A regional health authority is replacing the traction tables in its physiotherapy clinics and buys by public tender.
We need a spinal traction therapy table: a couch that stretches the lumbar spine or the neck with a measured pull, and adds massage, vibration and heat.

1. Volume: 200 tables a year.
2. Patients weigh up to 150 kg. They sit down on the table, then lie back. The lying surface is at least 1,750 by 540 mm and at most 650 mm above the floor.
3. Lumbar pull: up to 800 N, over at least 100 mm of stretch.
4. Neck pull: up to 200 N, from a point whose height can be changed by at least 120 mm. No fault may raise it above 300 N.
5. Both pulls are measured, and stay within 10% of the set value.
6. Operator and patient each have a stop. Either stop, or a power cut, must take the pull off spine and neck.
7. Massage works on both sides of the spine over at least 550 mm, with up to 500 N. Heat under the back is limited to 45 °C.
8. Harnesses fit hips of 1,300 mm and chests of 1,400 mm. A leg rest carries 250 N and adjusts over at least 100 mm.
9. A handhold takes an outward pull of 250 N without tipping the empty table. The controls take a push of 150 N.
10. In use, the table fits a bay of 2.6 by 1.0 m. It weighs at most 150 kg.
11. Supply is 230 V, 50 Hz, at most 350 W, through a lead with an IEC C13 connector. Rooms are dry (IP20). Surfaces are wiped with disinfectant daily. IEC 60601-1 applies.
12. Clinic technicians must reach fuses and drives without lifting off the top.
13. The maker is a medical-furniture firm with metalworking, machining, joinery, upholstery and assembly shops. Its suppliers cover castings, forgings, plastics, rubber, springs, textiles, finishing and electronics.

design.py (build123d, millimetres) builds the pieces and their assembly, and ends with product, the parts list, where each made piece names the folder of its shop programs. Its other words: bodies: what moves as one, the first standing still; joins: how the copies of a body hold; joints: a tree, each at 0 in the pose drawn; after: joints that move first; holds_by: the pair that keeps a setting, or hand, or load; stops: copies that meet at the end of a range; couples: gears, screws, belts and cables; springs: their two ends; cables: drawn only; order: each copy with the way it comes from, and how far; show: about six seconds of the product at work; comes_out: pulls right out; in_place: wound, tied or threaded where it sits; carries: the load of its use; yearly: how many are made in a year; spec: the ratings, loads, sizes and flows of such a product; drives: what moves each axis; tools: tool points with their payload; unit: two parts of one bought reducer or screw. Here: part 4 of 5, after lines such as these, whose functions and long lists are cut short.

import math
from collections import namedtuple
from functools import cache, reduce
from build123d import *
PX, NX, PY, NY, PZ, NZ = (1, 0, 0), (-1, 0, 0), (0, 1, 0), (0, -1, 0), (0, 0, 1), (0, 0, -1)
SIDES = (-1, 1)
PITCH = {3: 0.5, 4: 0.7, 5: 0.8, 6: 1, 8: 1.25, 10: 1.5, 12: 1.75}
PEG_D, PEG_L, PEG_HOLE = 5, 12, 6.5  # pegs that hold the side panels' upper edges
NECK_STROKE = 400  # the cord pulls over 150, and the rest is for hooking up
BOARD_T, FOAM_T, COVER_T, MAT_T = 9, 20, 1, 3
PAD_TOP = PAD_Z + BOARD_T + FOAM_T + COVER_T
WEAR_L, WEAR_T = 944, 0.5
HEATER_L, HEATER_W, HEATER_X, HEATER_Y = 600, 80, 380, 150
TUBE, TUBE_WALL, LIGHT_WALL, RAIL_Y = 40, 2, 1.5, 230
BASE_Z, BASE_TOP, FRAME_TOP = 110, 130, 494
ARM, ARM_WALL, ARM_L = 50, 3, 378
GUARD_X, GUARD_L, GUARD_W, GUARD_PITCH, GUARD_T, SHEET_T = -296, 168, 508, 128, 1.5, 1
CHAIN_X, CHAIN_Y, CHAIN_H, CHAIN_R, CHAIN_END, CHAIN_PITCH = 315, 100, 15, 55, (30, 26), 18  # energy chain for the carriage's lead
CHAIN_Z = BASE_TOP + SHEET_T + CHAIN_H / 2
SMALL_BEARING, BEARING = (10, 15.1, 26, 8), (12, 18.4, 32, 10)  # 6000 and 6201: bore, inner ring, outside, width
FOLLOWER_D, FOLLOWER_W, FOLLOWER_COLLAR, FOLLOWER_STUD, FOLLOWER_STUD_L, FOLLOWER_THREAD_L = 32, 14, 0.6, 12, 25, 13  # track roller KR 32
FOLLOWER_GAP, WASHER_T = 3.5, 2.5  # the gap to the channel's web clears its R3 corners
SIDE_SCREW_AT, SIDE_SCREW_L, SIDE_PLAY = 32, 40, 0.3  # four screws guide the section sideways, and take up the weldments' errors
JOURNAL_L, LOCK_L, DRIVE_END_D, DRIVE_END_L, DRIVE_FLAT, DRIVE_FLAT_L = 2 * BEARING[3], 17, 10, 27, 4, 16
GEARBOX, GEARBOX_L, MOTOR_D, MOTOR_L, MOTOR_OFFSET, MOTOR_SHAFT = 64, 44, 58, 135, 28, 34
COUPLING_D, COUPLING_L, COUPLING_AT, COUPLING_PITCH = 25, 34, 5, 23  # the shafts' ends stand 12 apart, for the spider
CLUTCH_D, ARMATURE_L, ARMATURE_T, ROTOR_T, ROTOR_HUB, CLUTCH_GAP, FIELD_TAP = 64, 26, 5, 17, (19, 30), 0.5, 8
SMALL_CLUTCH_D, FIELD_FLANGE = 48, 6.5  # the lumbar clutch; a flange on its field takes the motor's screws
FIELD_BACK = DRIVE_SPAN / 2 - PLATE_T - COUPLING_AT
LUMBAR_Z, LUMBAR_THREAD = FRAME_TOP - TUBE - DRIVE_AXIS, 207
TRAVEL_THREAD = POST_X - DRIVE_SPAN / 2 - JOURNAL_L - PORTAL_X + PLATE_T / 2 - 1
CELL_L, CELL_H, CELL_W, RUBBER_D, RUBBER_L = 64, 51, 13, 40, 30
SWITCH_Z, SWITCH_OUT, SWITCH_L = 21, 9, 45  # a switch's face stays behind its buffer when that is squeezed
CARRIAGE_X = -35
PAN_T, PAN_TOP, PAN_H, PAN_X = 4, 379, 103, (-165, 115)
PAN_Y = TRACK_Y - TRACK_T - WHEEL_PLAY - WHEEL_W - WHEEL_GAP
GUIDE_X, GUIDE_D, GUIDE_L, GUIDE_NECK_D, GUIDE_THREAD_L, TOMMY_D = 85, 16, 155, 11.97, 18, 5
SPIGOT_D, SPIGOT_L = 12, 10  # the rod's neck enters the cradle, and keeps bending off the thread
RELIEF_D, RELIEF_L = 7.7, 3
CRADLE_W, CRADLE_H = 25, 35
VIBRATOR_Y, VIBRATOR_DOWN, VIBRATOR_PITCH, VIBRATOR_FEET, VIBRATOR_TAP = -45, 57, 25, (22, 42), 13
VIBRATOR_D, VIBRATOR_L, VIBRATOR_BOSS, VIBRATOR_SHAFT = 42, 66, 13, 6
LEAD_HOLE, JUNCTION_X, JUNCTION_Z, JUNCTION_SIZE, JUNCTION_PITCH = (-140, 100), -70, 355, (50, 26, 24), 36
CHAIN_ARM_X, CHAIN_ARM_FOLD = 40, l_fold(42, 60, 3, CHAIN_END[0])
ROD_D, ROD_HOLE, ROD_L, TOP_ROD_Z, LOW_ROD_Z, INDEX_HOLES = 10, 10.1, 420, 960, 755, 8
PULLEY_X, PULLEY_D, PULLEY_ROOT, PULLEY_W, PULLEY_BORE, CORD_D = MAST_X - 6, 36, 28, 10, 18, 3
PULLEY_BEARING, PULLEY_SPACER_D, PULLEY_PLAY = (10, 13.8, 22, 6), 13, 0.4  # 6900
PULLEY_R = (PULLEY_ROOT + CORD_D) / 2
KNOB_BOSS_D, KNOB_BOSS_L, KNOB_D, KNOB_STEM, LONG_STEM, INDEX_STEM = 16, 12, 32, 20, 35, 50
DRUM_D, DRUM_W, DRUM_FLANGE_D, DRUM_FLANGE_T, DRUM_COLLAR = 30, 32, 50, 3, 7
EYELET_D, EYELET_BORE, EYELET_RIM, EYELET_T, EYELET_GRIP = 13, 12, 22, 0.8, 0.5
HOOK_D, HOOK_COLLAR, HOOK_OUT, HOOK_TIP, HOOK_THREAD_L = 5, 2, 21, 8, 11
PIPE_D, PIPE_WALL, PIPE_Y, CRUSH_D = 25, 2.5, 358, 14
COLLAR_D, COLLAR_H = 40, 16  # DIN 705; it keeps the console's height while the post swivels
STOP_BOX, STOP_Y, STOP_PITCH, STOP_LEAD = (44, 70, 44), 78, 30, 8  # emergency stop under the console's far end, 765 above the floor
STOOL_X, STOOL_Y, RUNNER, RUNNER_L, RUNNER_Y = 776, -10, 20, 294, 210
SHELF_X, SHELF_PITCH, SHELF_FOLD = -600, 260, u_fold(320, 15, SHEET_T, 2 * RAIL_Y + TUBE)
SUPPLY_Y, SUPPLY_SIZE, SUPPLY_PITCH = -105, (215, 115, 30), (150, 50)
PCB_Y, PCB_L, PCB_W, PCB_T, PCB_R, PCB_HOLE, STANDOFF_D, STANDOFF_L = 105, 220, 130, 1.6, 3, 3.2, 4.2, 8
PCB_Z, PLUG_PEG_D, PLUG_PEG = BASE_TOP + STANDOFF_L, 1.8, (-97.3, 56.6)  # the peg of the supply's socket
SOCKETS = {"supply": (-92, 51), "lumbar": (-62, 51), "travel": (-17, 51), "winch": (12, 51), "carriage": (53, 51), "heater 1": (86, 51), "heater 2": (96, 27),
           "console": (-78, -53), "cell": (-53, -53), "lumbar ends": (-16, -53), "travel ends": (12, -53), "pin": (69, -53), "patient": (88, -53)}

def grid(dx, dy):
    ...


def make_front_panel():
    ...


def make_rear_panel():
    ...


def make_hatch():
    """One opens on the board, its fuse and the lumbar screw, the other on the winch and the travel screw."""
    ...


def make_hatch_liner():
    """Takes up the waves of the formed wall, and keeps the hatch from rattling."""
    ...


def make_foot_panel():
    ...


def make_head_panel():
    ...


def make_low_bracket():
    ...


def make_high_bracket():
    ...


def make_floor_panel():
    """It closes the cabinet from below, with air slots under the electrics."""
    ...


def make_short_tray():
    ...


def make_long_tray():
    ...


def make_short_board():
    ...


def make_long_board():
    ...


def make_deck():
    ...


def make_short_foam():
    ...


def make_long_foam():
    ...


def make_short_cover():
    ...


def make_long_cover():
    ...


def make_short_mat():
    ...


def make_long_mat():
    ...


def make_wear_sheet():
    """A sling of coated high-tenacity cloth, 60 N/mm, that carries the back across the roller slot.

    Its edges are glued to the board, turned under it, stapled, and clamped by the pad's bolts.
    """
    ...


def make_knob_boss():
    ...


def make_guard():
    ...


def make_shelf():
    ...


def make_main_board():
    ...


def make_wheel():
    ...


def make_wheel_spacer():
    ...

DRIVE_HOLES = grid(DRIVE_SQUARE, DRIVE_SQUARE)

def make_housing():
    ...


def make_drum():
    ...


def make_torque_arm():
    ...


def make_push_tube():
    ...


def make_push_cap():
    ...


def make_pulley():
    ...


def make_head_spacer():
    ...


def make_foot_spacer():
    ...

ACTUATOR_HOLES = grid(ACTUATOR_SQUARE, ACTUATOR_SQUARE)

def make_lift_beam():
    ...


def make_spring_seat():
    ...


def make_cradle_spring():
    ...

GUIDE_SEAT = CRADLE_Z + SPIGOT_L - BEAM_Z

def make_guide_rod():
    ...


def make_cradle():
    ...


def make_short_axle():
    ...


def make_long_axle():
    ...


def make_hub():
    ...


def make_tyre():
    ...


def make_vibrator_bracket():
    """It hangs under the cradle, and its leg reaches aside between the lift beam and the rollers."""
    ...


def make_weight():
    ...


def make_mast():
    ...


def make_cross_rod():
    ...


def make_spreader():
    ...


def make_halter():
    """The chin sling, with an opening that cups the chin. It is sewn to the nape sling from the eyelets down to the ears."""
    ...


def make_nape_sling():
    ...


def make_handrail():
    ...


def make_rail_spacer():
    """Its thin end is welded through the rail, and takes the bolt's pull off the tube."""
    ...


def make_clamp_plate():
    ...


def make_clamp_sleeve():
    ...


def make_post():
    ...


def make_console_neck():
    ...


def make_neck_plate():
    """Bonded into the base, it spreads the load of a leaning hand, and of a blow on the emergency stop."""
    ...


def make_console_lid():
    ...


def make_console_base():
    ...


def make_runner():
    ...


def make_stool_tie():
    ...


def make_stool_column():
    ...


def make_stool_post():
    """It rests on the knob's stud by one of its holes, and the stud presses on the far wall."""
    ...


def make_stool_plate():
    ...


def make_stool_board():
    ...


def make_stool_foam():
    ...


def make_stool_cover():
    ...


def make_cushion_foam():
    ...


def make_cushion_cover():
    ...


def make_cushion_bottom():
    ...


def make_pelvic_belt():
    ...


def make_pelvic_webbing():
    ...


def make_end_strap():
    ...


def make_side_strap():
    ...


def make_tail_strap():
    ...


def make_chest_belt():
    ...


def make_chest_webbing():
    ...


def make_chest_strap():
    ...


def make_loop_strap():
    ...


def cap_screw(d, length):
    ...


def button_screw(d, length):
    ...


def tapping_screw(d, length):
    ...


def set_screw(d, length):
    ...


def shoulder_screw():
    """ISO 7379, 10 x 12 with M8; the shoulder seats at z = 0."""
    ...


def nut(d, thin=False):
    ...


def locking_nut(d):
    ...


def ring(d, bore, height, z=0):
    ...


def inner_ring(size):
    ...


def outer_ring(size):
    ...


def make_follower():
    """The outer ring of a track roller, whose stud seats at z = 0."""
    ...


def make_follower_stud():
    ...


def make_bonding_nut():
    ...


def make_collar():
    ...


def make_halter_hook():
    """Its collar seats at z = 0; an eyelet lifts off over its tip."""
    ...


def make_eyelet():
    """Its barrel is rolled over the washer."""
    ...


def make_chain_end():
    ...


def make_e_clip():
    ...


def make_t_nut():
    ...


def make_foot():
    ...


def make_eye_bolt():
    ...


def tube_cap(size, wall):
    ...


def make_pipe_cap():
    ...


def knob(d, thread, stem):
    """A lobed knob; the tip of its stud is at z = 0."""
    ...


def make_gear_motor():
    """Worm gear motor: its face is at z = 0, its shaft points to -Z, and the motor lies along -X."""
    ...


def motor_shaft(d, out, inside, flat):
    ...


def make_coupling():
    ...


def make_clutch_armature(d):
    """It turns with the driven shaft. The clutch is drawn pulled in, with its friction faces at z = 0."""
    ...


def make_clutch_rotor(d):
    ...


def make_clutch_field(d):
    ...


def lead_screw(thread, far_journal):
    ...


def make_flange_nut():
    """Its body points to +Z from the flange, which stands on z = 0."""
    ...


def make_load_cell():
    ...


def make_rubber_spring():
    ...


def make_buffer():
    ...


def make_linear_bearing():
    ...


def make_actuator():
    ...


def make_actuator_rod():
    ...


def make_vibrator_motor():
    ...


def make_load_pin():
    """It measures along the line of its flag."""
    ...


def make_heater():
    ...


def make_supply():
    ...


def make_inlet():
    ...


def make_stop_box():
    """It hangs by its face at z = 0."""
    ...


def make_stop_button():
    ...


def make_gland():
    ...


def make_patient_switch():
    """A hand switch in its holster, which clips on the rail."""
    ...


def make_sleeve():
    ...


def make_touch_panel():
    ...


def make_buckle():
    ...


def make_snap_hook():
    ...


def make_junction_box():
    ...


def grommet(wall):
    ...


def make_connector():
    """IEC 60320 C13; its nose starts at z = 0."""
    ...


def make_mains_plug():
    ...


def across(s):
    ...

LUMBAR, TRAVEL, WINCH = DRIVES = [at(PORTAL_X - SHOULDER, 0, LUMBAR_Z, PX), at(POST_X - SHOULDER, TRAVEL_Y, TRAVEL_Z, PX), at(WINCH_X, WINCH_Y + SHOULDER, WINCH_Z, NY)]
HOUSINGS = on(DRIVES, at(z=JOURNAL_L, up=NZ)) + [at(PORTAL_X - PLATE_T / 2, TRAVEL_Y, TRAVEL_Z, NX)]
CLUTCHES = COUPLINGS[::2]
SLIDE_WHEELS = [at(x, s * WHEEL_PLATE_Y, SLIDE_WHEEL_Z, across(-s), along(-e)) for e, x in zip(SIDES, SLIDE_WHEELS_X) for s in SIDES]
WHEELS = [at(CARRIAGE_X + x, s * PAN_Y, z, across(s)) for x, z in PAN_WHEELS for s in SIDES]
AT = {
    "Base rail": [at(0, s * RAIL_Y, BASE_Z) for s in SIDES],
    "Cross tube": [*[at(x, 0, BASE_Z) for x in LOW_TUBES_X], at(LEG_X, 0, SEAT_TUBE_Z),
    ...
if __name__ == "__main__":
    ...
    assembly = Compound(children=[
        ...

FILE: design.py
        *[place * make_guard() for place in AT["Guard"]],  # Guard
        *[place * make_shelf() for place in AT["Shelf"]],  # Shelf
        *[place * make_low_bracket() for place in AT["Low bracket"]],  # Low bracket
        *[place * make_high_bracket() for place in AT["High bracket"]],  # High bracket
        *[place * make_neck_plate() for place in AT["Neck plate"]],  # Neck plate
        *[place * make_torque_arm() for place in AT["Torque arm"]],  # Torque arm
        *[place * make_push_tube() for place in AT["Push tube"]],  # Push tube
        *[place * make_push_cap() for place in AT["Push cap"]],  # Push cap
        *[place * make_vibrator_bracket() for place in AT["Vibrator bracket"]],  # Vibrator bracket
        *[place * make_weight() for place in AT["Eccentric weight"]],  # Eccentric weight
        *[place * make_wheel() for place in AT["Wheel"]],  # Wheel
        *[place * make_wheel_spacer() for place in AT["Wheel spacer"]],  # Wheel spacer
        *[place * make_housing() for place in AT["Bearing housing"]],  # Bearing housing
        *[place * make_drum() for place in AT["Cord drum"]],  # Cord drum
        *[place * make_lift_beam() for place in AT["Lift beam"]],  # Lift beam
        *[place * make_cradle() for place in AT["Cradle"]],  # Cradle
        *[place * make_spring_seat() for place in AT["Spring seat"]],  # Spring seat
        *[place * make_cradle_spring() for place in AT["Cradle spring"]],  # Cradle spring
        *[place * make_guide_rod() for place in AT["Guide rod"]],  # Guide rod
        *[place * make_short_axle() for place in AT["Short axle"]],  # Short axle
        *[place * make_long_axle() for place in AT["Long axle"]],  # Long axle
        *[place * make_hub() for place in AT["Roller hub"]],  # Roller hub
        *[place * make_tyre() for place in AT["Roller tyre"]],  # Roller tyre
        *[place * make_main_board() for place in AT["Main board"]],  # Main board
        *[place * make_front_panel() for place in AT["Front panel"]],  # Front panel
        *[place * make_rear_panel() for place in AT["Rear panel"]],  # Rear panel
        *[place * make_hatch() for place in AT["Hatch"]],  # Hatch
        *[place * make_hatch_liner() for place in AT["Hatch liner"]],  # Hatch liner
        *[place * make_foot_panel() for place in AT["Foot panel"]],  # Foot panel
        *[place * make_head_panel() for place in AT["Head panel"]],  # Head panel
        *[place * make_floor_panel() for place in AT["Floor panel"]],  # Floor panel
        *[place * make_short_tray() for place in AT["Short tray"]],  # Short tray
        *[place * make_long_tray() for place in AT["Long tray"]],  # Long tray
        *[place * make_deck() for place in AT["Deck"]],  # Deck
        *[place * make_short_board() for place in AT["Short board"]],  # Short board
        *[place * make_long_board() for place in AT["Long board"]],  # Long board
        *[place * make_stool_board() for place in AT["Stool board"]],  # Stool board
        *[place * make_short_foam() for place in AT["Short foam"]],  # Short foam
        *[place * make_long_foam() for place in AT["Long foam"]],  # Long foam

        *[place * make_stool_foam() for place in AT["Stool foam"]],  # Stool foam
        *[place * make_cushion_foam() for place in AT["Cushion foam"]],  # Cushion foam
        *[place * make_short_cover() for place in AT["Short cover"]],  # Short cover
        *[place * make_long_cover() for place in AT["Long cover"]],  # Long cover
        *[place * make_short_mat() for place in AT["Short mat"]],  # Short mat
        *[place * make_long_mat() for place in AT["Long mat"]],  # Long mat
        *[place * make_stool_cover() for place in AT["Stool cover"]],  # Stool cover
        *[place * make_cushion_cover() for place in AT["Cushion cover"]],  # Cushion cover
        *[place * make_cushion_bottom() for place in AT["Cushion bottom"]],  # Cushion bottom
        *[place * make_wear_sheet() for place in AT["Wear sheet"]],  # Wear sheet
        *[place * make_mast() for place in AT["Mast"]],  # Mast
        *[place * make_cross_rod() for place in AT["Cross rod"]],  # Cross rod
        *[place * make_spreader() for place in AT["Spreader"]],  # Spreader
        *[place * make_handrail() for place in AT["Handrail"]],  # Handrail
        *[place * make_rail_spacer() for place in AT["Rail spacer"]],  # Rail spacer
        *[place * make_clamp_plate() for place in AT["Clamp plate"]],  # Clamp plate
        *[place * make_clamp_sleeve() for place in AT["Clamp sleeve"]],  # Clamp sleeve
        *[place * make_post() for place in AT["Console post"]],  # Console post
        *[place * make_pulley() for place in AT["Head pulley"]],  # Head pulley
        *[place * make_pulley() for place in AT["Foot pulley"]],  # Foot pulley
        *[place * make_head_spacer() for place in AT["Head spacer"]],  # Head spacer
        *[place * make_foot_spacer() for place in AT["Foot spacer"]],  # Foot spacer
        *[place * make_console_base() for place in AT["Console base"]],  # Console base
        *[place * make_console_lid() for place in AT["Console lid"]],  # Console lid
        *[place * make_console_neck() for place in AT["Console neck"]],  # Console neck
        *[place * make_runner() for place in AT["Stool runner"]],  # Stool runner
        *[place * make_stool_tie() for place in AT["Stool tie"]],  # Stool tie
        *[place * make_stool_column() for place in AT["Stool column"]],  # Stool column
        *[place * make_stool_post() for place in AT["Stool post"]],  # Stool post
        *[place * make_stool_plate() for place in AT["Stool plate"]],  # Stool plate
        *[place * make_knob_boss() for place in AT["Stool boss"]],  # Stool boss
        *[place * make_pelvic_belt() for place in AT["Pelvic belt"]],  # Pelvic belt
        *[place * make_chest_belt() for place in AT["Chest belt"]],  # Chest belt
        *[place * make_pelvic_webbing() for place in AT["Pelvic webbing"]],  # Pelvic webbing
        *[place * make_end_strap() for place in AT["End strap"]],  # End strap
        *[place * make_side_strap() for place in AT["Side strap"]],  # Side strap
        *[place * make_tail_strap() for place in AT["Tail strap"]],  # Tail strap
        *[place * make_chest_webbing() for place in AT["Chest webbing"]],  # Chest webbing
        *[place * make_chest_strap() for place in AT["Chest strap"]],  # Chest strap
        *[place * make_loop_strap() for place in AT["Loop strap"]],  # Loop strap
        *[place * make_halter() for place in AT["Halter"]],  # Halter
        *[place * make_nape_sling() for place in AT["Nape sling"]],  # Nape sling
        *[place * make_gear_motor() for place in AT["Lumbar motor"]],  # Lumbar motor
        *[place * motor_shaft(DRIVE_END_D, MOTOR_SHAFT, GEARBOX_L - 8, DRIVE_FLAT) for place in AT["Lumbar motor shaft"]],  # Lumbar motor shaft
        *[place * make_gear_motor() for place in AT["Travel motor"]],  # Travel motor
        *[place * motor_shaft(DRIVE_END_D, MOTOR_SHAFT, GEARBOX_L - 8, DRIVE_FLAT) for place in AT["Travel motor shaft"]],  # Travel motor shaft
        *[place * make_gear_motor() for place in AT["Winch motor"]],  # Winch motor
        *[place * motor_shaft(DRIVE_END_D, MOTOR_SHAFT, GEARBOX_L - 8, DRIVE_FLAT) for place in AT["Winch motor shaft"]],  # Winch motor shaft
        *[place * lead_screw(LUMBAR_THREAD, 0) for place in AT["Lumbar screw"]],  # Lumbar screw
        *[place * make_flange_nut() for place in AT["Lumbar nut"]],  # Lumbar nut
        *[place * lead_screw(TRAVEL_THREAD, JOURNAL_L + 4) for place in AT["Travel screw"]],  # Travel screw
        *[place * make_flange_nut() for place in AT["Travel nut"]],  # Travel nut
        *[place * make_coupling() for place in AT["Coupling"]],  # Coupling
        *[place * make_clutch_armature(SMALL_CLUTCH_D) for place in AT["Lumbar armature"]],  # Lumbar armature
        *[place * make_clutch_rotor(SMALL_CLUTCH_D) for place in AT["Lumbar rotor"]],  # Lumbar rotor
        *[place * make_clutch_field(SMALL_CLUTCH_D) for place in AT["Lumbar field"]],  # Lumbar field
        *[place * make_clutch_armature(CLUTCH_D) for place in AT["Winch armature"]],  # Winch armature
        *[place * make_clutch_rotor(CLUTCH_D) for place in AT["Winch rotor"]],  # Winch rotor
        *[place * make_clutch_field(CLUTCH_D) for place in AT["Winch field"]],  # Winch field
        *[place * make_follower() for place in AT["Track roller"]],  # Track roller
        *[place * make_follower_stud() for place in AT["Roller stud"]],  # Roller stud
        *[place * make_chain_end() for place in AT["Chain end"]],  # Chain end
        *[place * make_load_cell() for place in AT["Load cell"]],  # Load cell
        *[place * make_rubber_spring() for place in AT["Rubber spring"]],  # Rubber spring
        *[place * make_buffer() for place in AT["Buffer"]],  # Buffer
        *[place * ring(12, 0, SWITCH_L) for place in AT["End switch"]],  # End switch
        *[place * make_linear_bearing() for place in AT["Linear bearing"]],  # Linear bearing
        *[place * make_actuator() for place in AT["Lift actuator"]],  # Lift actuator
        *[place * make_actuator_rod() for place in AT["Actuator rod"]],  # Actuator rod
        *[place * make_vibrator_motor() for place in AT["Vibrator motor"]],  # Vibrator motor
        *[place * motor_shaft(VIBRATOR_SHAFT, 24, VIBRATOR_L - 6, VIBRATOR_SHAFT / 2 - 0.5) for place in AT["Vibrator shaft"]],  # Vibrator shaft
        *[place * make_junction_box() for place in AT["Junction box"]],  # Junction box
        *[place * make_supply() for place in AT["Power supply"]],  # Power supply
        *[place * make_inlet() for place in AT["Mains inlet"]],  # Mains inlet
        *[place * make_connector() for place in AT["Mains connector"]],  # Mains connector
        *[place * make_mains_plug() for place in AT["Mains plug"]],  # Mains plug
        *[place * make_stop_button() for place in AT["Stop button"]],  # Stop button
        *[place * make_stop_box() for place in AT["Stop box"]],  # Stop box
        *[place * make_patient_switch() for place in AT["Patient switch"]],  # Patient switch
        *[place * make_touch_panel() for place in AT["Touch panel"]],  # Touch panel
        *[place * make_heater() for place in AT["Heater"]],  # Heater
        *[place * make_load_pin() for place in AT["Load pin"]],  # Load pin
        *[place * make_foot() for place in AT["Foot"]],  # Foot
        *[place * make_eye_bolt() for place in AT["Belt eye"]],  # Belt eye
        *[place * tube_cap(ARM, TUBE_WALL) for place in AT["End arm cap"]],  # End arm cap
        *[place * tube_cap(ARM, ARM_WALL) for place in AT["Mast arm cap"]],  # Mast arm cap
        *[place * tube_cap(RUNNER, LIGHT_WALL) for place in AT["Runner cap"]],  # Runner cap
        *[place * knob(KNOB_D, 8, KNOB_STEM) for place in AT["Clamp knob"]],  # Clamp knob
        *[place * knob(KNOB_D, 8, INDEX_STEM) for place in AT["Index knob"]],  # Index knob
        *[place * knob(KNOB_D, 8, LONG_STEM) for place in AT["Stool knob"]],  # Stool knob
        *[place * knob(22, 5, 13) for place in AT["Console knob"]],  # Console knob
        *[place * make_sleeve() for place in AT["Rail sleeve"]],  # Rail sleeve
        *[place * grommet(ARM_WALL) for place in AT["Arm grommet"]],  # Arm grommet
        *[place * grommet(PAN_T) for place in AT["Grommet"]],  # Grommet
        *[place * make_snap_hook() for place in AT["Snap hook"]],  # Snap hook
        *[place * make_buckle() for place in AT["Buckle"]],  # Buckle
        *[place * make_halter_hook() for place in AT["Halter hook"]],  # Halter hook
        *[place * make_eyelet() for place in AT["Halter eyelet"]],  # Halter eyelet
        *[place * make_collar() for place in AT["Post collar"]],  # Post collar
        *[place * make_bonding_nut() for place in AT["Hatch nut"]],  # Hatch nut
        *[place * set_screw(10, SIDE_SCREW_L) for place in AT["Side screw"]],  # Side screw
        *[place * ring(17, ROD_D, 0.8) for place in AT["Rod clip"]],  # Rod clip
        *[place * make_t_nut() for place in AT["T-nut"]],  # T-nut
        *[place * shoulder_screw() for place in AT["Shoulder screw"]],  # Shoulder screw
        *[place * ring(5, 0, 12) for place in AT["Earth stud"]],  # Earth stud
        *[place * make_pipe_cap() for place in AT["Pipe cap"]],  # Pipe cap
        *[place * ring(10, 5.3, 0.6) for place in AT["Earth washer"]],  # Earth washer
        *[place * ring(10, 5.3, 1) for place in AT["Earth lug"]],  # Earth lug
        *[place * inner_ring(SMALL_BEARING) for place in AT["Wheel inner ring"]],  # Wheel inner ring
        *[place * outer_ring(SMALL_BEARING) for place in AT["Wheel outer ring"]],  # Wheel outer ring
        *[place * inner_ring(BEARING) for place in AT["Shaft inner ring"]],  # Shaft inner ring
        *[place * outer_ring(BEARING) for place in AT["Shaft outer ring"]],  # Shaft outer ring
        *[place * inner_ring(BEARING) for place in AT["Roller inner ring"]],  # Roller inner ring
        *[place * outer_ring(BEARING) for place in AT["Roller outer ring"]],  # Roller outer ring
        *[place * inner_ring(PULLEY_BEARING) for place in AT["Pulley inner ring"]],  # Pulley inner ring
        *[place * outer_ring(PULLEY_BEARING) for place in AT["Pulley outer ring"]],  # Pulley outer ring
        *[place * make_e_clip() for place in AT["E-clip"]],  # E-clip
        *[place * make_gland() for place in AT["Gland"]],  # Gland
        *[place * ring(STANDOFF_D, 3, STANDOFF_L) for place in AT["Standoff"]],  # Standoff
        *[place * ring(EYELET_RIM, EYELET_D, EYELET_T) for place in AT["Halter washer"]],  # Halter washer
        *[place * ring(24, 13, WASHER_T) for place in AT["Roller washer"]],  # Roller washer
        *[place * ring(12, 6.4, 1.6) for place in AT["Pad washer"]],  # Pad washer
        *[place * ring(PEG_D, 0, PEG_L) for place in AT["Panel peg"]],  # Panel peg
        *[place * locking_nut(5) for place in AT["Halter nut"]],  # Halter nut
        *[place * nut(12) for place in AT["Foot nut"]],  # Foot nut
        *[place * nut(8) for place in AT["Wheel nut"]],  # Wheel nut
        *[place * locking_nut(8) for place in AT["Hanger nut"]],  # Hanger nut
        *[place * locking_nut(12) for place in AT["Lock nut"]],  # Lock nut
        *[place * nut(12, True) for place in AT["Switch nut"]],  # Switch nut
        *[place * nut(12, True) for place in AT["Gland nut"]],  # Gland nut
        *[place * nut(5) for place in AT["Earth nut"]],  # Earth nut
        *[place * nut(3) for place in AT["Inlet nut"]],  # Inlet nut
        *[place * locking_nut(5) for place in AT["Keeper nut"]],  # Keeper nut
        *[place * nut(5) for place in AT["Motor nut"]],  # Motor nut
        *[place * nut(10) for place in AT["Side nut"]],  # Side nut
        *[place * nut(12) for place in AT["Roller nut"]],  # Roller nut
        *[place * cap_screw(5, 14) for place in AT["Housing screw"]],  # Housing screw
        *[place * cap_screw(5, 55) for place in AT["Motor screw"]],  # Motor screw
        *[place * cap_screw(5, 65) for place in AT["Keeper bolt"]],  # Keeper bolt
        *[place * cap_screw(5, 18) for place in AT["Flange screw"]],  # Flange screw
        *[place * cap_screw(4, 10) for place in AT["Bearing screw"]],  # Bearing screw
        *[place * cap_screw(5, 12) for place in AT["Actuator screw"]],  # Actuator screw
        *[place * cap_screw(8, 35) for place in AT["Beam screw"]],  # Beam screw
        *[place * cap_screw(8, 16) for place in AT["Arm bolt"]],  # Arm bolt
        *[place * cap_screw(6, 16) for place in AT["Bracket screw"]],  # Bracket screw
        *[place * cap_screw(3, 10) for place in AT["Vibrator screw"]],  # Vibrator screw
        *[place * cap_screw(3, 8) for place in AT["Chain screw"]],  # Chain screw
        *[place * cap_screw(4, 10) for place in AT["Junction screw"]],  # Junction screw
        *[place * cap_screw(4, 6) for place in AT["Supply screw"]],  # Supply screw
        *[place * cap_screw(3, 6) for place in AT["Board screw"]],  # Board screw
        *[place * cap_screw(3, 10) for place in AT["Inlet screw"]],  # Inlet screw
        *[place * cap_screw(6, 16) for place in AT["Short pad bolt"]],  # Short pad bolt
        *[place * cap_screw(6, 30) for place in AT["Long pad bolt"]],  # Long pad bolt
        *[place * button_screw(4, 12) for place in AT["Hatch screw"]],  # Hatch screw
        *[place * button_screw(4, 12) for place in AT["Stop screw"]],  # Stop screw
        *[place * button_screw(4, 12) for place in AT["Neck screw"]],  # Neck screw
        *[place * button_screw(8, 70) for place in AT["Rail bolt"]],  # Rail bolt
        *[place * button_screw(8, 20) for place in AT["Clamp bolt"]],  # Clamp bolt
        *[place * set_screw(4, 8) for place in AT["Coupling screw"]],  # Coupling screw
        *[place * set_screw(4, 8) for place in AT["Weight screw"]],  # Weight screw
        *[place * set_screw(5, 8) for place in AT["Axle screw"]],  # Axle screw
        *[place * set_screw(8, 20) for place in AT["Cell stud"]],  # Cell stud
        *[place * set_screw(8, 8) for place in AT["Collar screw"]],  # Collar screw
        *[place * tapping_screw(4.8, 13) for place in AT["Guard screw"]],  # Guard screw
        *[place * tapping_screw(4.8, 13) for place in AT["Shelf screw"]],  # Shelf screw
        *[place * tapping_screw(4.8, 13) for place in AT["Panel screw"]],  # Panel screw
        *[place * tapping_screw(4.8, 13) for place in AT["End screw"]],  # End screw
        *[place * tapping_screw(4.8, 13) for place in AT["Floor screw"]],  # Floor screw
        *[place * tapping_screw(4.8, 13) for place in AT["Stool screw"]],  # Stool screw
        *[place * tapping_screw(3.5, 16) for place in AT["Console screw"]],  # Console screw
    ])


# ======== The product

S235, DC01, GALVANISED, FREE_CUTTING = "mild steel S235", "steel DC01", "galvanised steel DX51D", "free-cutting steel 11SMnPb30"
STAINLESS, BEARING_STEEL, ALUMINIUM, ACETAL = "stainless steel 304", "bearing steel 100Cr6", "aluminium 6061-T6", "acetal (POM)"
VINYL = "leather"
GREY, ZINC, WHITE, PURPLE, BLACK = "#d2d2ce paint", "zinc steel", "#f0f0ec plastic", "#55358f plastic", "black plastic"


def made(folder, material, finish, **more):
    return {"folder": folder, "material": material, "finish": finish, **more}


def bought(name, **more):
    return {"bought": name, **more}


def male(d, z0, z1, pitch=None):
    return {"male": True, "d": d, "pitch": pitch or PITCH[d], "from": [0, 0, z0], "to": [0, 0, z1]}


def tapped(d, start, end, pitch=None):
    return {"male": False, "d": d, "pitch": pitch or PITCH[d], "from": start, "to": end}


def copies(name, *numbers):
    """The names of a piece's copies: those with these numbers, or all."""
    return [f"{name}-{n}" for n in numbers or range(1, len(AT[name]) + 1)]


def every(*names):
    return [copy for name in names for copy in copies(name)]


def span(first, last):
    return range(first, last + 1)


def joined(how, first, second):
    """Joins two lists of copies in turn; the second repeats if it is shorter."""
    return [[a, second[i % len(second)], how] for i, a in enumerate(first)]


def between(how, first, second):
    """Joins each copy of the first list to each of the second."""
    return [[a, b, how] for a in first for b in second]


def twice(names):
    return [name for name in names for _ in SIDES]


def origin(place):
    return [round(v, 3) for v in place.position]


def axis(place):
    return [round(v, 4) for v in place.z_axis.direction]


def put(names, way=PZ, travel=100):
    return {"put": names, "from": way, "travel": travel}


def guide(names, *moves):
    """A step whose way in has corners; the moves are (direction, length), from the place outward."""
    return {"put": names, "path": [[length * v for v in way] for way, length in moves]}


def fit(name, *numbers, travel=60, reverse=False):
    """Steps that bring copies in along their own axes."""
    ways = {}
    for n in numbers or span(1, len(AT[name])):
        ways.setdefault(tuple(-v if reverse else v for v in axis(AT[name][n - 1])), []).append(f"{name}-{n}")
    return [put(names, way, travel) for way, names in ways.items()]


def group(name, steps, way=PZ, travel=100, path=None):
    return [{"group": name, "steps": steps}, {"put": ["@" + name], "path": path} if path else put(["@" + name], way, travel)]


def bearing(kind, n, way):
    return put([f"{kind} inner ring-{n}", f"{kind} outer ring-{n}"], way, 40)


def wheel_steps(n):
    way = axis(WHEELS[n - 1])
    back = [-v for v in way]
    steps = [*[put([f"Wheel-{n}"])] * (n <= 4), bearing("Wheel", n, back), put([f"Shoulder screw-{n}"], way, 40), put([f"Wheel spacer-{n}"], back, 40)]
    nut_step = guide([f"Wheel nut-{n}"], (back, 15), (NZ, 45), (way, 400)) if n > 4 else put([f"Wheel nut-{n}"], back, 30)
    return [*group(f"wheel {n}", steps, way, 40), nut_step]


def follower_steps(n):
    way = axis(SLIDE_WHEELS[n - 1])
    steps = [put([f"Track roller-{n}", f"Roller stud-{n}"]), *fit("Roller washer", 2 * n - 1, reverse=True)]
    return [*group(f"track roller {n}", steps, way, 40), *fit("Roller washer", 2 * n), *fit("Roller nut", n)]


def pulley_steps(n, end, way):
    steps = [put(every(f"{end} pulley")), bearing("Pulley", n, PY), *fit(f"{end} spacer")]
    return group(f"{end.lower()} pulley", steps, way)


def roller_steps(n):
    """The tyre is moulded on its hub, and comes with it."""
    steps = [put([f"Roller hub-{n}"]), put([f"Roller tyre-{n}"], PY), bearing("Roller", 2 * n - 1, PY), bearing("Roller", 2 * n, NY)]
    return group(f"roller {n}", steps, NY if n % 2 else PY, 120)


def housing_steps(n, *out, reach=35, path=None):
    way = axis(HOUSINGS[n - 1])
    back = [-v for v in way]
    steps = [put([f"Bearing housing-{n}"]), bearing("Shaft", 2 * n - 1, back), bearing("Shaft", 2 * n, back)]
    return [*group(f"housing {n}", steps, way, 40, path), guide(copies("Housing screw", *span(4 * n - 3, 4 * n)), (way, reach), *out)]


def clutch_steps(n, *out):
    """The armature goes on its shaft, and rotor and field slide in sideways behind it."""
    name = ("Lumbar", "Winch")[n - 1]
    return [guide([f"{name} armature-1"], (axis(CLUTCHES[n - 1]), ARMATURE_L - 4), *out), guide([f"{name} rotor-1", f"{name} field-1"], *out)]


def motor_steps(n, name, link, reach, *out):
    """`link` holds the steps that fit the coupling or clutch."""
    way = axis(DRIVES[n - 1])
    return [put([f"Lock nut-{n}"], way, 130), *link, guide(every(f"{name} motor", f"{name} motor shaft"), (way, reach), *out), *fit("Motor screw", *span(4 * n - 3, 4 * n))]


def side_steps(side, s, numbers, *more):
    """A side panel is offered up low and lifted onto its pegs; three screws under its edge then hold it."""
    brackets = [step for n in numbers for step in group(f"bracket {n}", [put([f"High bracket-{n}"]), put([f"Panel peg-{n}"], NZ, 20)], across(-s))]
    return group(side.lower(), [put(every(f"{side} panel")), put(copies("Low bracket", *numbers), across(-s)), *brackets, *more], path=[[0, 0, 1 - PEG_L], [0, s * 150, 0]])


def run(body, r, *corners):
    """The points of a cable that follows these corners, rounded to r."""
    corners = [Vector(c) for c in corners]
    ways = [(b - a).normalized() for a, b in zip(corners, corners[1:])]
    points = [(corners[0], ways[0])]
    for corner, u, v in zip(corners[1:], ways, ways[1:]):
        lead = r * math.tan(math.radians(u.get_angle(v)) / 2)
        points += [(corner - u * lead, u), (corner + v * lead, v)]
    points.append((corners[-1], ways[-1]))
    return [[body, [round(c, 2) for c in p], [round(c, 3) for c in way]] for p, way in points]


def cable(d, *corners, body="frame", finish="black rubber"):
    return {"d": d, "finish": finish, "through": run(body, 3.3 * d, *corners)}


def socket(name, level, aside=0):
    """From a socket of the main board straight up to a level; the second lead of a plug leaves it `aside`."""
    x, y = SHELF_X + SOCKETS[name][0] + aside, PCB_Y + SOCKETS[name][1]
    return [(x, y, PCB_Z + PCB_T + 9), (x, y, level)]


TROUGH_Z = BASE_TOP + SHEET_T + 5


def to_trough(name, level, lane, aside=0):
    return [*socket(name, level, aside), (-420, lane, level), (-360, lane, level), (-260, lane, TROUGH_Z)]


def motor_lead(place, out):
    return [origin(place * Pos(-GEARBOX / 2 - 6 - MOTOR_L - reach, MOTOR_OFFSET, GEARBOX_L / 2)) for reach in (out, 0)]


def clutch_lead(n, way, out, d=CLUTCH_D):
    middle = (CLUTCHES[n - 1] * Pos(0, 0, (ROTOR_T + FIELD_BACK) / 2)).position
    return [tuple(middle + Vector(way) * (d / 2 + reach)) for reach in (out, 0)]


def switch_lead(n):
    return [origin(AT["End switch"][n - 1] * Pos(0, 0, SWITCH_L + reach)) for reach in (20, 0)]


def heater_lead(s):
    x, z = HEATER_X + HEATER_L / 2 - 10, PAD_TOP - COVER_T - WEAR_T - 2
    return [(x, s * 84, 470), (x, s * 84, z), (x, s * (HEATER_Y - HEATER_W / 2), z)]


CORD_X, CORD_PER_DEGREE = PULLEY_X - PULLEY_R, math.radians(DRUM_D + CORD_D) / 2
WINCH_TURN = math.floor(NECK_STROKE / CORD_PER_DEGREE)
JUNCTION_Y, MAINS_Y = PAN_Y - PAN_T - JUNCTION_SIZE[2] / 2, TUBE / 2 - RAIL_Y + 5
CHAIN_START, CHAIN_TOP = CHAIN_X + CHAIN_END[0] / 2, CHAIN_Z + 2 * CHAIN_R
CHAIN_LOOP = [["frame", [CHAIN_START, CHAIN_Y, CHAIN_Z], PX], ["frame", [CHAIN_START + CHAIN_R, CHAIN_Y, CHAIN_Z + CHAIN_R], PZ],
              ["carriage", [CARRIAGE_X + CHAIN_ARM_X + CHAIN_END[0] / 2, CHAIN_Y, CHAIN_TOP], NX]]
CLUTCH = "electromagnetic clutch 24 V 7 W, slips at 4 N m, open without current, bores 10"
SMALL_CLUTCH = "electromagnetic clutch 24 V 7 W, slips at 1 N m, open without current, bores 10, field with 64 flange"
FOLLOWER = "stud-type track roller KR 32, sealed, 7 kN static"
EMERGENCY_STOP = "emergency stop 40 mm in its box, 24 V 3 A, normally closed, twist release"
STRAP_WAY = (0.39, 0, 0.92)  # from an eye at the console end up to the rim
TERMINALS = (SHELF_X + SUPPLY_SIZE[0] / 2 - 9, BASE_TOP + SHEET_T + SUPPLY_SIZE[2] / 2)
HOLSTER = origin(AT["Patient switch"][0] * Pos(-PIPE_D / 2 - 13, 0, -50))

product = {
    "name": "Spinal traction therapy table",
    "yearly": 200,
    "pieces": {
        "Base rail": made("base_rail", S235, GREY),
        "Cross tube": made("cross_tube", S235, GREY),
        "End tube": made("end_tube", S235, GREY),
        "Leg": made("leg", S235, GREY),
        "Upright": made("upright", S235, GREY),
        "Track post": made("track_post", S235, GREY),
        "Slide rail": made("slide_rail", S235, GREY),
        "Deck rail": made("deck_rail", S235, GREY),
        "Track": made("track", S235, GREY),
        "End arm": made("end_arm", S235, GREY),
        "Arm seat": made("arm_seat", S235, GREY),
        "Winch riser": made("winch_riser", S235, GREY),
        "Drum guard": made("drum_guard", DC01, GREY),
        "Foot boss": made("foot_boss", S235, GREY),
        "Short boss": made("short_boss", S235, GREY),
        "Long boss": made("long_boss", S235, GREY),
        "Eye boss": made("eye_boss", S235, GREY),
        "Rim support": made("rim_support", S235, GREY),
        "Lug": made("lug", S235, GREY),
        "Wheel plate": made("wheel_plate", S235, GREY),
        "Drive bracket": made("drive_bracket", S235, GREY),
        "Drive gusset": made("drive_gusset", S235, GREY),
        "Drive tie": made("drive_tie", S235, GREY),
        "Steady plate": made("steady_plate", S235, GREY),
        "Stop bracket": made("stop_bracket", S235, GREY),
        "Channel": made("channel", "steel S700MC", GREY),
        "Apron": made("apron", DC01, GREY),
        "Hanger": made("hanger", S235, GREY),
        "Torque rod": made("torque_rod", S235, GREY),
        "Carriage pan": made("pan", S235, GREY),
        "Bulkhead": made("bulkhead", S235, GREY),
        "Chain arm": made("chain_arm", S235, GREY),
        "Arm flange": made("arm_flange", S235, "black paint"),
        "Mast arm": made("mast_arm", S235, "black paint"),
        "Mast socket": made("mast_socket", S235, "black paint"),
        "Mast boss": made("knob_boss", S235, "black paint"),
        "Cable trough": made("trough", DC01, GREY),
        "Guard": made("guard", GALVANISED, ZINC),
        "Shelf": made("shelf", GALVANISED, ZINC),
        "Low bracket": made("low_bracket", GALVANISED, ZINC),
        "High bracket": made("high_bracket", GALVANISED, ZINC),
        "Neck plate": made("neck_plate", GALVANISED, ZINC),
        "Torque arm": made("torque_arm", S235, ZINC),
        "Push tube": made("push_tube", S235, ZINC),
        "Push cap": made("push_cap", S235, ZINC),
        "Vibrator bracket": made("vibrator_bracket", S235, ZINC),
        "Eccentric weight": made("weight", S235, ZINC),
        "Wheel": made("wheel", ACETAL, "white plastic"),
        "Wheel spacer": made("wheel_spacer", FREE_CUTTING, ZINC),
        "Bearing housing": made("housing", ALUMINIUM, "aluminium"),
        "Cord drum": made("drum", FREE_CUTTING, ZINC),
        "Lift beam": made("lift_beam", ALUMINIUM, "aluminium"),
        "Cradle": made("cradle", ALUMINIUM, "aluminium", threads=[tapped(10, (s * GUIDE_X, 0, SPIGOT_L), (s * GUIDE_X, 0, CRADLE_H)) for s in SIDES]),
        "Spring seat": made("spring_seat", ACETAL, "white plastic"),
        "Cradle spring": made("cradle_spring", "spring steel", "steel"),
        "Guide rod": made("guide_rod", BEARING_STEEL, "steel", threads=[male(10, GUIDE_SEAT + RELIEF_L, GUIDE_SEAT + GUIDE_THREAD_L)]),
        "Short axle": made("short_axle", "steel C45", "steel"),
        "Long axle": made("long_axle", "steel C45", "steel"),
        "Roller hub": made("hub", ALUMINIUM, "aluminium"),
        "Roller tyre": made("tyre", "rubber NR", "black rubber"),
        "Main board": made("main_board", "FR4", "green plastic"),
        "Front panel": made("front_panel", "ABS V0", WHITE),
        "Rear panel": made("rear_panel", "ABS V0", WHITE),
        "Hatch": made("hatch", "ABS V0", WHITE),
        "Hatch liner": made("hatch_liner", "foam", "black plastic"),
        "Foot panel": made("foot_panel", "ABS V0", WHITE),
        "Head panel": made("head_panel", "ABS V0", WHITE),
        "Floor panel": made("floor_panel", "ABS V0", WHITE),
        "Short tray": made("short_tray", "ABS V0", WHITE),
        "Long tray": made("long_tray", "ABS V0", WHITE),
        "Deck": made("deck", "plywood", "plywood"),
        "Short board": made("short_board", "plywood", "plywood"),
        "Long board": made("long_board", "plywood", "plywood"),
        "Stool board": made("stool_board", "plywood", "plywood"),
        "Short foam": made("short_foam", "foam", "#e8dfb0 plastic"),
        "Long foam": made("long_foam", "foam", "#e8dfb0 plastic"),
        "Stool foam": made("stool_foam", "foam", "#e8dfb0 plastic"),
        "Cushion foam": made("cushion_foam", "foam", "#e8dfb0 plastic"),
        "Short cover": made("short_cover", VINYL, PURPLE),
        "Long cover": made("long_cover", VINYL, PURPLE),
        "Short mat": made("short_mat", VINYL, PURPLE),
        "Long mat": made("long_mat", VINYL, PURPLE),
        "Stool cover": made("stool_cover", VINYL, PURPLE),
        "Cushion cover": made("cushion_cover", VINYL, PURPLE),
        "Cushion bottom": made("cushion_bottom", VINYL, PURPLE),
        "Wear sheet": made("wear_sheet", "fabric", "#c9b48a plastic"),
        "Mast": made("mast", STAINLESS, "stainless steel"),
        "Cross rod": made("cross_rod", STAINLESS, "stainless steel"),
        "Spreader": made("spreader", STAINLESS, "stainless steel"),
        "Handrail": made("handrail", STAINLESS, "stainless steel"),
        "Rail spacer": made("rail_spacer", STAINLESS, "stainless steel"),
        "Clamp plate": made("clamp_plate", STAINLESS, "stainless steel"),
        "Clamp sleeve": made("clamp_sleeve", STAINLESS, "stainless steel"),
        "Console post": made("post", STAINLESS, "stainless steel"),
        "Head pulley": made("pulley", ACETAL, "white plastic"),
        "Foot pulley": made("pulley", ACETAL, "white plastic"),
        "Head spacer": made("head_spacer", FREE_CUTTING, ZINC),
        "Foot spacer": made("foot_spacer", FREE_CUTTING, ZINC),
        "Console base": made("console_base", "ABS V0", "#dfe1ee plastic"),
        "Console lid": made("console_lid", "ABS V0", "#dfe1ee plastic"),
        "Console neck": made("console_neck", ALUMINIUM, "#dfe1ee paint"),
        "Stool runner": made("runner", S235, "#77777a paint"),
        "Stool tie": made("stool_tie", S235, "#77777a paint"),
        "Stool column": made("stool_column", S235, "#77777a paint"),
        "Stool post": made("stool_post", S235, "#77777a paint"),
        "Stool plate": made("stool_plate", S235, "#77777a paint"),
        "Stool boss": made("knob_boss", S235, "#77777a paint"),
        "Pelvic belt": made("pelvic_belt", "fabric", "#74488f fabric"),
        "Chest belt": made("chest_belt", "fabric", "#74488f fabric"),
        "Pelvic webbing": made("pelvic_webbing", "fabric", "black fabric"),
        "End strap": made("end_strap", "fabric", "black fabric"),
        "Side strap": made("side_strap", "fabric", "black fabric"),
        "Tail strap": made("tail_strap", "fabric", "black fabric"),
        "Chest webbing": made("chest_webbing", "fabric", "black fabric"),
        "Chest strap": made("chest_strap", "fabric", "black fabric"),
        "Loop strap": made("loop_strap", "fabric", "black fabric"),
        "Halter": made("halter", "fabric", "black fabric"),
        "Nape sling": made("nape_sling", "fabric", "black fabric"),
        "Lumbar motor": bought("worm gear motor 24 V 60 W, 20:1, 150 rpm, with Hall encoder", finish="dark grey paint", material="steel", grams=1600),
        "Lumbar motor shaft": bought("worm gear motor 24 V 60 W, 20:1, 150 rpm, with Hall encoder", finish="steel", material="steel", grams=42),
        "Travel motor": bought("worm gear motor 24 V 60 W, 13:1, 230 rpm, with Hall encoder", finish="dark grey paint", material="steel", grams=1600),
        "Travel motor shaft": bought("worm gear motor 24 V 60 W, 13:1, 230 rpm, with Hall encoder", finish="steel", material="steel", grams=42),
        "Winch motor": bought("worm gear motor 24 V 20 W, 500:1, 6 rpm, self-locking, with Hall encoder", finish="dark grey paint", material="steel", grams=1400),
        "Winch motor shaft": bought("worm gear motor 24 V 20 W, 500:1, 6 rpm, self-locking, with Hall encoder", finish="steel", material="steel", grams=42),
        "Lumbar screw": bought("rolled ball screw 16x5 with machined end and flange nut", finish="steel", material="steel", grams=350, threads=[male(12, JOURNAL_L, JOURNAL_L + LOCK_L, 1)]),
        "Lumbar nut": bought("rolled ball screw 16x5 with machined end and flange nut", finish="steel", material="steel", grams=200),
        "Travel screw": bought("lead screw Tr16x8 P4 with machined ends and bronze flange nut", finish="steel", material="steel", grams=1350, threads=[male(12, JOURNAL_L, JOURNAL_L + LOCK_L, 1)]),
        "Travel nut": bought("lead screw Tr16x8 P4 with machined ends and bronze flange nut", finish="bronze", material="phosphor bronze", grams=270),
        "Coupling": bought("jaw coupling 25 x 34, bores 10", finish="aluminium", material="aluminium", grams=40, threads=[tapped(4, (0, COUPLING_D / 2, s * COUPLING_PITCH / 2), (0, DRIVE_END_D / 2, s * COUPLING_PITCH / 2)) for s in SIDES]),
        "Lumbar armature": bought(SMALL_CLUTCH, finish="steel", material="steel", grams=95, threads=[tapped(4, (0, COUPLING_D / 2, -COUPLING_PITCH / 2), (0, DRIVE_END_D / 2, -COUPLING_PITCH / 2))]),
        "Lumbar rotor": bought(SMALL_CLUTCH, finish="steel", material="steel", grams=100, threads=[tapped(4, (0, SMALL_CLUTCH_D / 2, COUPLING_PITCH / 2), (0, DRIVE_END_D / 2, COUPLING_PITCH / 2))]),
        "Lumbar field": bought(SMALL_CLUTCH, finish=ZINC, material="steel", grams=170, threads=[tapped(5, (x, y, FIELD_BACK), (x, y, FIELD_BACK - FIELD_FLANGE)) for x, y in DRIVE_HOLES]),
        "Winch armature": bought(CLUTCH, finish="steel", material="steel", grams=130, threads=[tapped(4, (0, COUPLING_D / 2, -COUPLING_PITCH / 2), (0, DRIVE_END_D / 2, -COUPLING_PITCH / 2))]),
        "Winch rotor": bought(CLUTCH, finish="steel", material="steel", grams=170, threads=[tapped(4, (0, CLUTCH_D / 2, COUPLING_PITCH / 2), (0, DRIVE_END_D / 2, COUPLING_PITCH / 2))]),
        "Winch field": bought(CLUTCH, finish=ZINC, material="steel", grams=230, threads=[tapped(5, (x, y, FIELD_BACK), (x, y, FIELD_BACK - FIELD_TAP)) for x, y in DRIVE_HOLES]),
        "Track roller": bought(FOLLOWER, finish="steel", material="steel", grams=35),
        "Roller stud": bought(FOLLOWER, finish="steel", material="steel", grams=65, threads=[male(FOLLOWER_STUD, FOLLOWER_THREAD_L - FOLLOWER_STUD_L, -FOLLOWER_STUD_L, 1.5)]),
        "Chain end": bought("end bracket with strain relief, for an energy chain 15 x 20", finish=BLACK, material="PA6", grams=10, threads=[tapped(3, (0, s * CHAIN_PITCH / 2, 0), (0, s * CHAIN_PITCH / 2, 9)) for s in SIDES]),
        "Load cell": bought("S-type load cell 2 kN, M8", finish="steel", material="steel", grams=260, threads=[tapped(8, (0, 0, 0), (0, 0, 13.5)), tapped(8, (0, 0, CELL_L), (0, 0, CELL_L - 13.5))]),
        "Rubber spring": bought("rubber-metal spring 40 x 30, 250 N/mm, M8 studs", finish="black rubber", material="rubber", grams=95, threads=[male(8, 0, -10), male(8, RUBBER_L, RUBBER_L + 18)]),
        "Buffer": bought("rubber buffer 20 x 15, 70 Shore A, M6 stud", finish="black rubber", material="rubber", grams=14, threads=[male(6, 0, -10)]),
        "End switch": bought("inductive proximity switch M12x1, 8 mm, quasi-flush, 24 V NPN", finish="nickel", material="brass", grams=25, threads=[male(12, 0, SWITCH_L, 1)]),
        "Linear bearing": bought("flanged linear ball bearing LMF16LUU", finish="steel", material="steel", grams=200),
        "Lift actuator": bought("linear actuator 24 V 750 N, 50 mm, 5 mm/s, self-locking, with potentiometer and end switches", finish="aluminium", material="aluminium", grams=850, threads=[tapped(5, (x, y, 0), (x, y, -8)) for x, y in ACTUATOR_HOLES]),
        "Actuator rod": bought("linear actuator 24 V 750 N, 50 mm, 5 mm/s, self-locking, with potentiometer and end switches", finish="stainless steel", material="steel", grams=150, threads=[tapped(8, (0, 0, 0), (0, 0, -20))]),
        "Vibrator motor": bought("DC motor 24 V 30 W, 3000 rpm, ball bearings", finish="dark grey paint", material="steel", grams=330, threads=[tapped(3, (s * VIBRATOR_PITCH / 2, 0, 0), (s * VIBRATOR_PITCH / 2, 0, 7)) for s in SIDES]),
        "Vibrator shaft": bought("DC motor 24 V 30 W, 3000 rpm, ball bearings", finish="steel", material="steel", grams=18),
        "Junction box": bought("8-way terminal block 24 V 6 A, boxed, with cord grips", finish=BLACK, material="PA6", grams=30, threads=[tapped(4, (s * JUNCTION_PITCH / 2, 0, 0), (s * JUNCTION_PITCH / 2, 0, 10)) for s in SIDES]),
        "Power supply": bought("enclosed medical power supply, 230 V to 24 V, 350 W, with terminal cover", finish="aluminium", material="aluminium", grams=800, threads=[tapped(4, (x, y, 0), (x, y, 7)) for x, y in grid(*SUPPLY_PITCH)]),
        "Mains inlet": bought("IEC C14 inlet 250 V 4 A with filter, two fuses, two-pole switch and terminal boot", finish=BLACK, material="PA6", grams=80),
        "Mains connector": bought("IEC C13 connector, 250 V 10 A, moulded on its lead", finish=BLACK, material="PVC", grams=30),
        "Mains plug": bought("mains plug CEE 7/7, 250 V 10 A, moulded on its lead", finish=BLACK, material="PVC", grams=50),
        "Stop button": bought(EMERGENCY_STOP, finish="#c0281e plastic", material="PA6", grams=25),
        "Stop box": bought(EMERGENCY_STOP, finish="light grey plastic", material="PC", grams=80, threads=[tapped(4, (0, s * STOP_PITCH / 2, 0), (0, s * STOP_PITCH / 2, -8)) for s in SIDES]),
        "Patient switch": bought("hand-held patient switch 24 V 0.5 A, normally closed, with tube clip", finish="light grey plastic", material="ABS", grams=50),
        "Touch panel": bought("touch panel 7 inch, 24 V 5 W, RS-485, with gasket tape", finish="#e9e9cf plastic", material="PC", grams=480),
        "Heater": bought("heating foil 24 V 25 W, 45 C, with thermistor and thermal cut-out", finish="#b5651d plastic", material="PET", grams=60),
        "Load pin": bought("load pin 10 mm, 500 N, with keeper flag", finish="stainless steel", material="stainless steel", grams=70),
        "Foot": bought("levelling foot 80, M12, rubber sole", finish=BLACK, material="PA6", grams=170, threads=[male(12, 32, 85)]),
        "Belt eye": bought("shouldered eye bolt M8, stainless", finish="stainless steel", material="stainless steel", grams=60, threads=[male(8, 0, -15)]),
        "End arm cap": bought("ribbed tube plug 50 x 50, grey", finish="light grey plastic", material="HDPE", grams=12),
        "Mast arm cap": bought("ribbed tube plug 50 x 50, black", finish=BLACK, material="HDPE", grams=12),
        "Runner cap": bought("ribbed tube plug 20 x 20", finish=BLACK, material="HDPE", grams=2),
        "Clamp knob": bought("lobed knob screw 32, M8 x 20", finish="dark grey plastic", material="PA6", grams=22, threads=[male(8, KNOB_STEM, 0)]),
        "Index knob": bought("lobed knob screw 32, M8 x 50", finish="dark grey plastic", material="PA6", grams=32, threads=[male(8, INDEX_STEM, 0)]),
        "Stool knob": bought("lobed knob screw 32, M8 x 35", finish="dark grey plastic", material="PA6", grams=27, threads=[male(8, LONG_STEM, 0)]),
        "Console knob": bought("lobed knob screw 22, M5 x 13", finish=BLACK, material="PA6", grams=8, threads=[male(5, 13, 0)]),
        "Rail sleeve": bought("rubber spiral wrap for 25 tube", finish="black rubber", material="rubber", grams=60),
        "Arm grommet": bought("rubber grommet for a 10 hole, groove 3", finish="black rubber", material="rubber", grams=1),
        "Grommet": bought("rubber grommet for a 10 hole, groove 4", finish="black rubber", material="rubber", grams=1),
        "Snap hook": bought("snap-hook clip with adjuster for 50 webbing, 2 kN", finish=ZINC, material="steel", grams=75),
        "Buckle": bought("side-release clip buckle for 40 webbing", finish=BLACK, material="acetal", grams=22),
        "Halter hook": bought("shouldered hook M5, stainless", finish="stainless steel", material="stainless steel", grams=7, threads=[male(HOOK_D, 0, -HOOK_THREAD_L)]),
        "Halter eyelet": bought("sail eyelet 12, long barrel", finish="nickel", material="brass", grams=3),

        "Post collar": bought("shaft collar DIN 705 A 25, stainless", finish="stainless steel", material="stainless steel", grams=90, threads=[tapped(8, (COLLAR_D / 2, 0, COLLAR_H / 2), (PIPE_D / 2, 0, COLLAR_H / 2))]),
        "Hatch nut": bought("bonding nut M4 on a 16 plate", finish=ZINC, material="steel", grams=2.5, threads=[tapped(4, (0, 0, 0), (0, 0, 5))]),
        "Side screw": bought("thrust screw M10x40 with acetal pad", finish="blackened steel", material="steel", grams=19, threads=[male(10, 0, 3 - SIDE_SCREW_L)]),
        "Rod clip": bought("push-on retaining clip for 10 rod, stainless", finish="stainless steel", material="stainless steel", grams=1),
        "T-nut": bought("T-nut M6 x 9, four prongs", finish=ZINC, material="steel", grams=4, threads=[tapped(6, (0, 0, 1.2), (0, 0, -8.5))]),
        "Shoulder screw": bought("shoulder screw ISO 7379 10 x 12, M8", finish="blackened steel", material="steel", grams=22, threads=[male(8, 0, -13)]),
        "Earth stud": bought("weld stud M5x12", finish="copper", material="steel", grams=2, threads=[male(5, 0, 12)]),
        "Pipe cap": bought("ribbed tube plug 25", finish="light grey plastic", material="TPE", grams=2),
        "Earth washer": bought("toothed lock washer DIN 6798 M5", finish=ZINC, material="steel", grams=0.25),
        "Earth lug": bought("ring terminal M5, 1.5 mm2", finish="tin", material="copper", grams=0.5),
        "Wheel inner ring": bought("BEARING 6000"),
        "Wheel outer ring": bought("BEARING 6000"),
        "Shaft inner ring": bought("BEARING 6201"),
        "Shaft outer ring": bought("BEARING 6201"),
        "Roller inner ring": bought("BEARING 6201"),
        "Roller outer ring": bought("BEARING 6201"),
        "Pulley inner ring": bought("BEARING 6900"),
        "Pulley outer ring": bought("BEARING 6900"),
        "E-clip": bought("DIN6799 9"),
        "Gland": bought("GLAND M12"),
        "Standoff": bought("STANDOFF M3x8"),
        "Halter washer": bought("toothed washer for a sail eyelet 12", finish="nickel", material="brass", grams=1.5),
        "Roller washer": bought("ISO7089 M12"),
        "Pad washer": bought("ISO7089 M6"),
        "Panel peg": bought("STUD M5x12"),
        "Halter nut": bought("ISO7040 M5"),
        "Foot nut": bought("ISO4032 M12"),
        "Wheel nut": bought("ISO4032 M8"),
        "Hanger nut": bought("ISO7040 M8"),
        "Lock nut": bought("ISO10511 M12x1"),
        "Switch nut": bought("ISO4035 M12x1"),
        "Gland nut": bought("ISO4035 M12x1.5"),
        "Earth nut": bought("ISO4032 M5"),
        "Inlet nut": bought("ISO4032 M3"),
        "Keeper nut": bought("ISO7040 M5"),
        "Motor nut": bought("ISO4032 M5"),
        "Side nut": bought("ISO4032 M10"),
        "Roller nut": bought("ISO4032 M12x1.5"),
        "Housing screw": bought("ISO4762 M5x14"),
        "Motor screw": bought("ISO4762 M5x55"),
        "Keeper bolt": bought("ISO4762 M5x65"),
        "Flange screw": bought("ISO4762 M5x18"),
        "Bearing screw": bought("ISO4762 M4x10"),
        "Actuator screw": bought("ISO4762 M5x12"),
        "Beam screw": bought("ISO4762 M8x35"),
        "Arm bolt": bought("ISO4762 M8x16"),
        "Bracket screw": bought("ISO4762 M6x16"),
        "Vibrator screw": bought("ISO4762 M3x10"),
        "Chain screw": bought("ISO4762 M3x8"),
        "Junction screw": bought("ISO4762 M4x10"),
        "Supply screw": bought("ISO4762 M4x6"),
        "Board screw": bought("ISO4762 M3x6"),
        "Inlet screw": bought("ISO4762 M3x10"),
        "Short pad bolt": bought("ISO4762 M6x16"),
        "Long pad bolt": bought("ISO4762 M6x30"),
        "Hatch screw": bought("ISO7380 M4x12"),
        "Stop screw": bought("ISO7380 M4x12"),
        "Neck screw": bought("ISO7380 M4x12"),
        "Rail bolt": bought("ISO7380 M8x70"),
        "Clamp bolt": bought("ISO7380 M8x20"),
        "Coupling screw": bought("ISO4026 M4x8"),
        "Weight screw": bought("ISO4026 M4x8"),
        "Axle screw": bought("ISO4026 M5x8"),
        "Cell stud": bought("ISO4026 M8x20"),
        "Collar screw": bought("ISO4026 M8x8"),
        "Guard screw": bought("TAPPING 4.8x13"),
        "Shelf screw": bought("TAPPING 4.8x13"),
        "Panel screw": bought("TAPPING 4.8x13"),
        "End screw": bought("TAPPING 4.8x13"),
        "Floor screw": bought("TAPPING 4.8x13"),
        "Stool screw": bought("TAPPING 4.8x13"),
        "Console screw": bought("TAPPING 3.5x16"),
    },
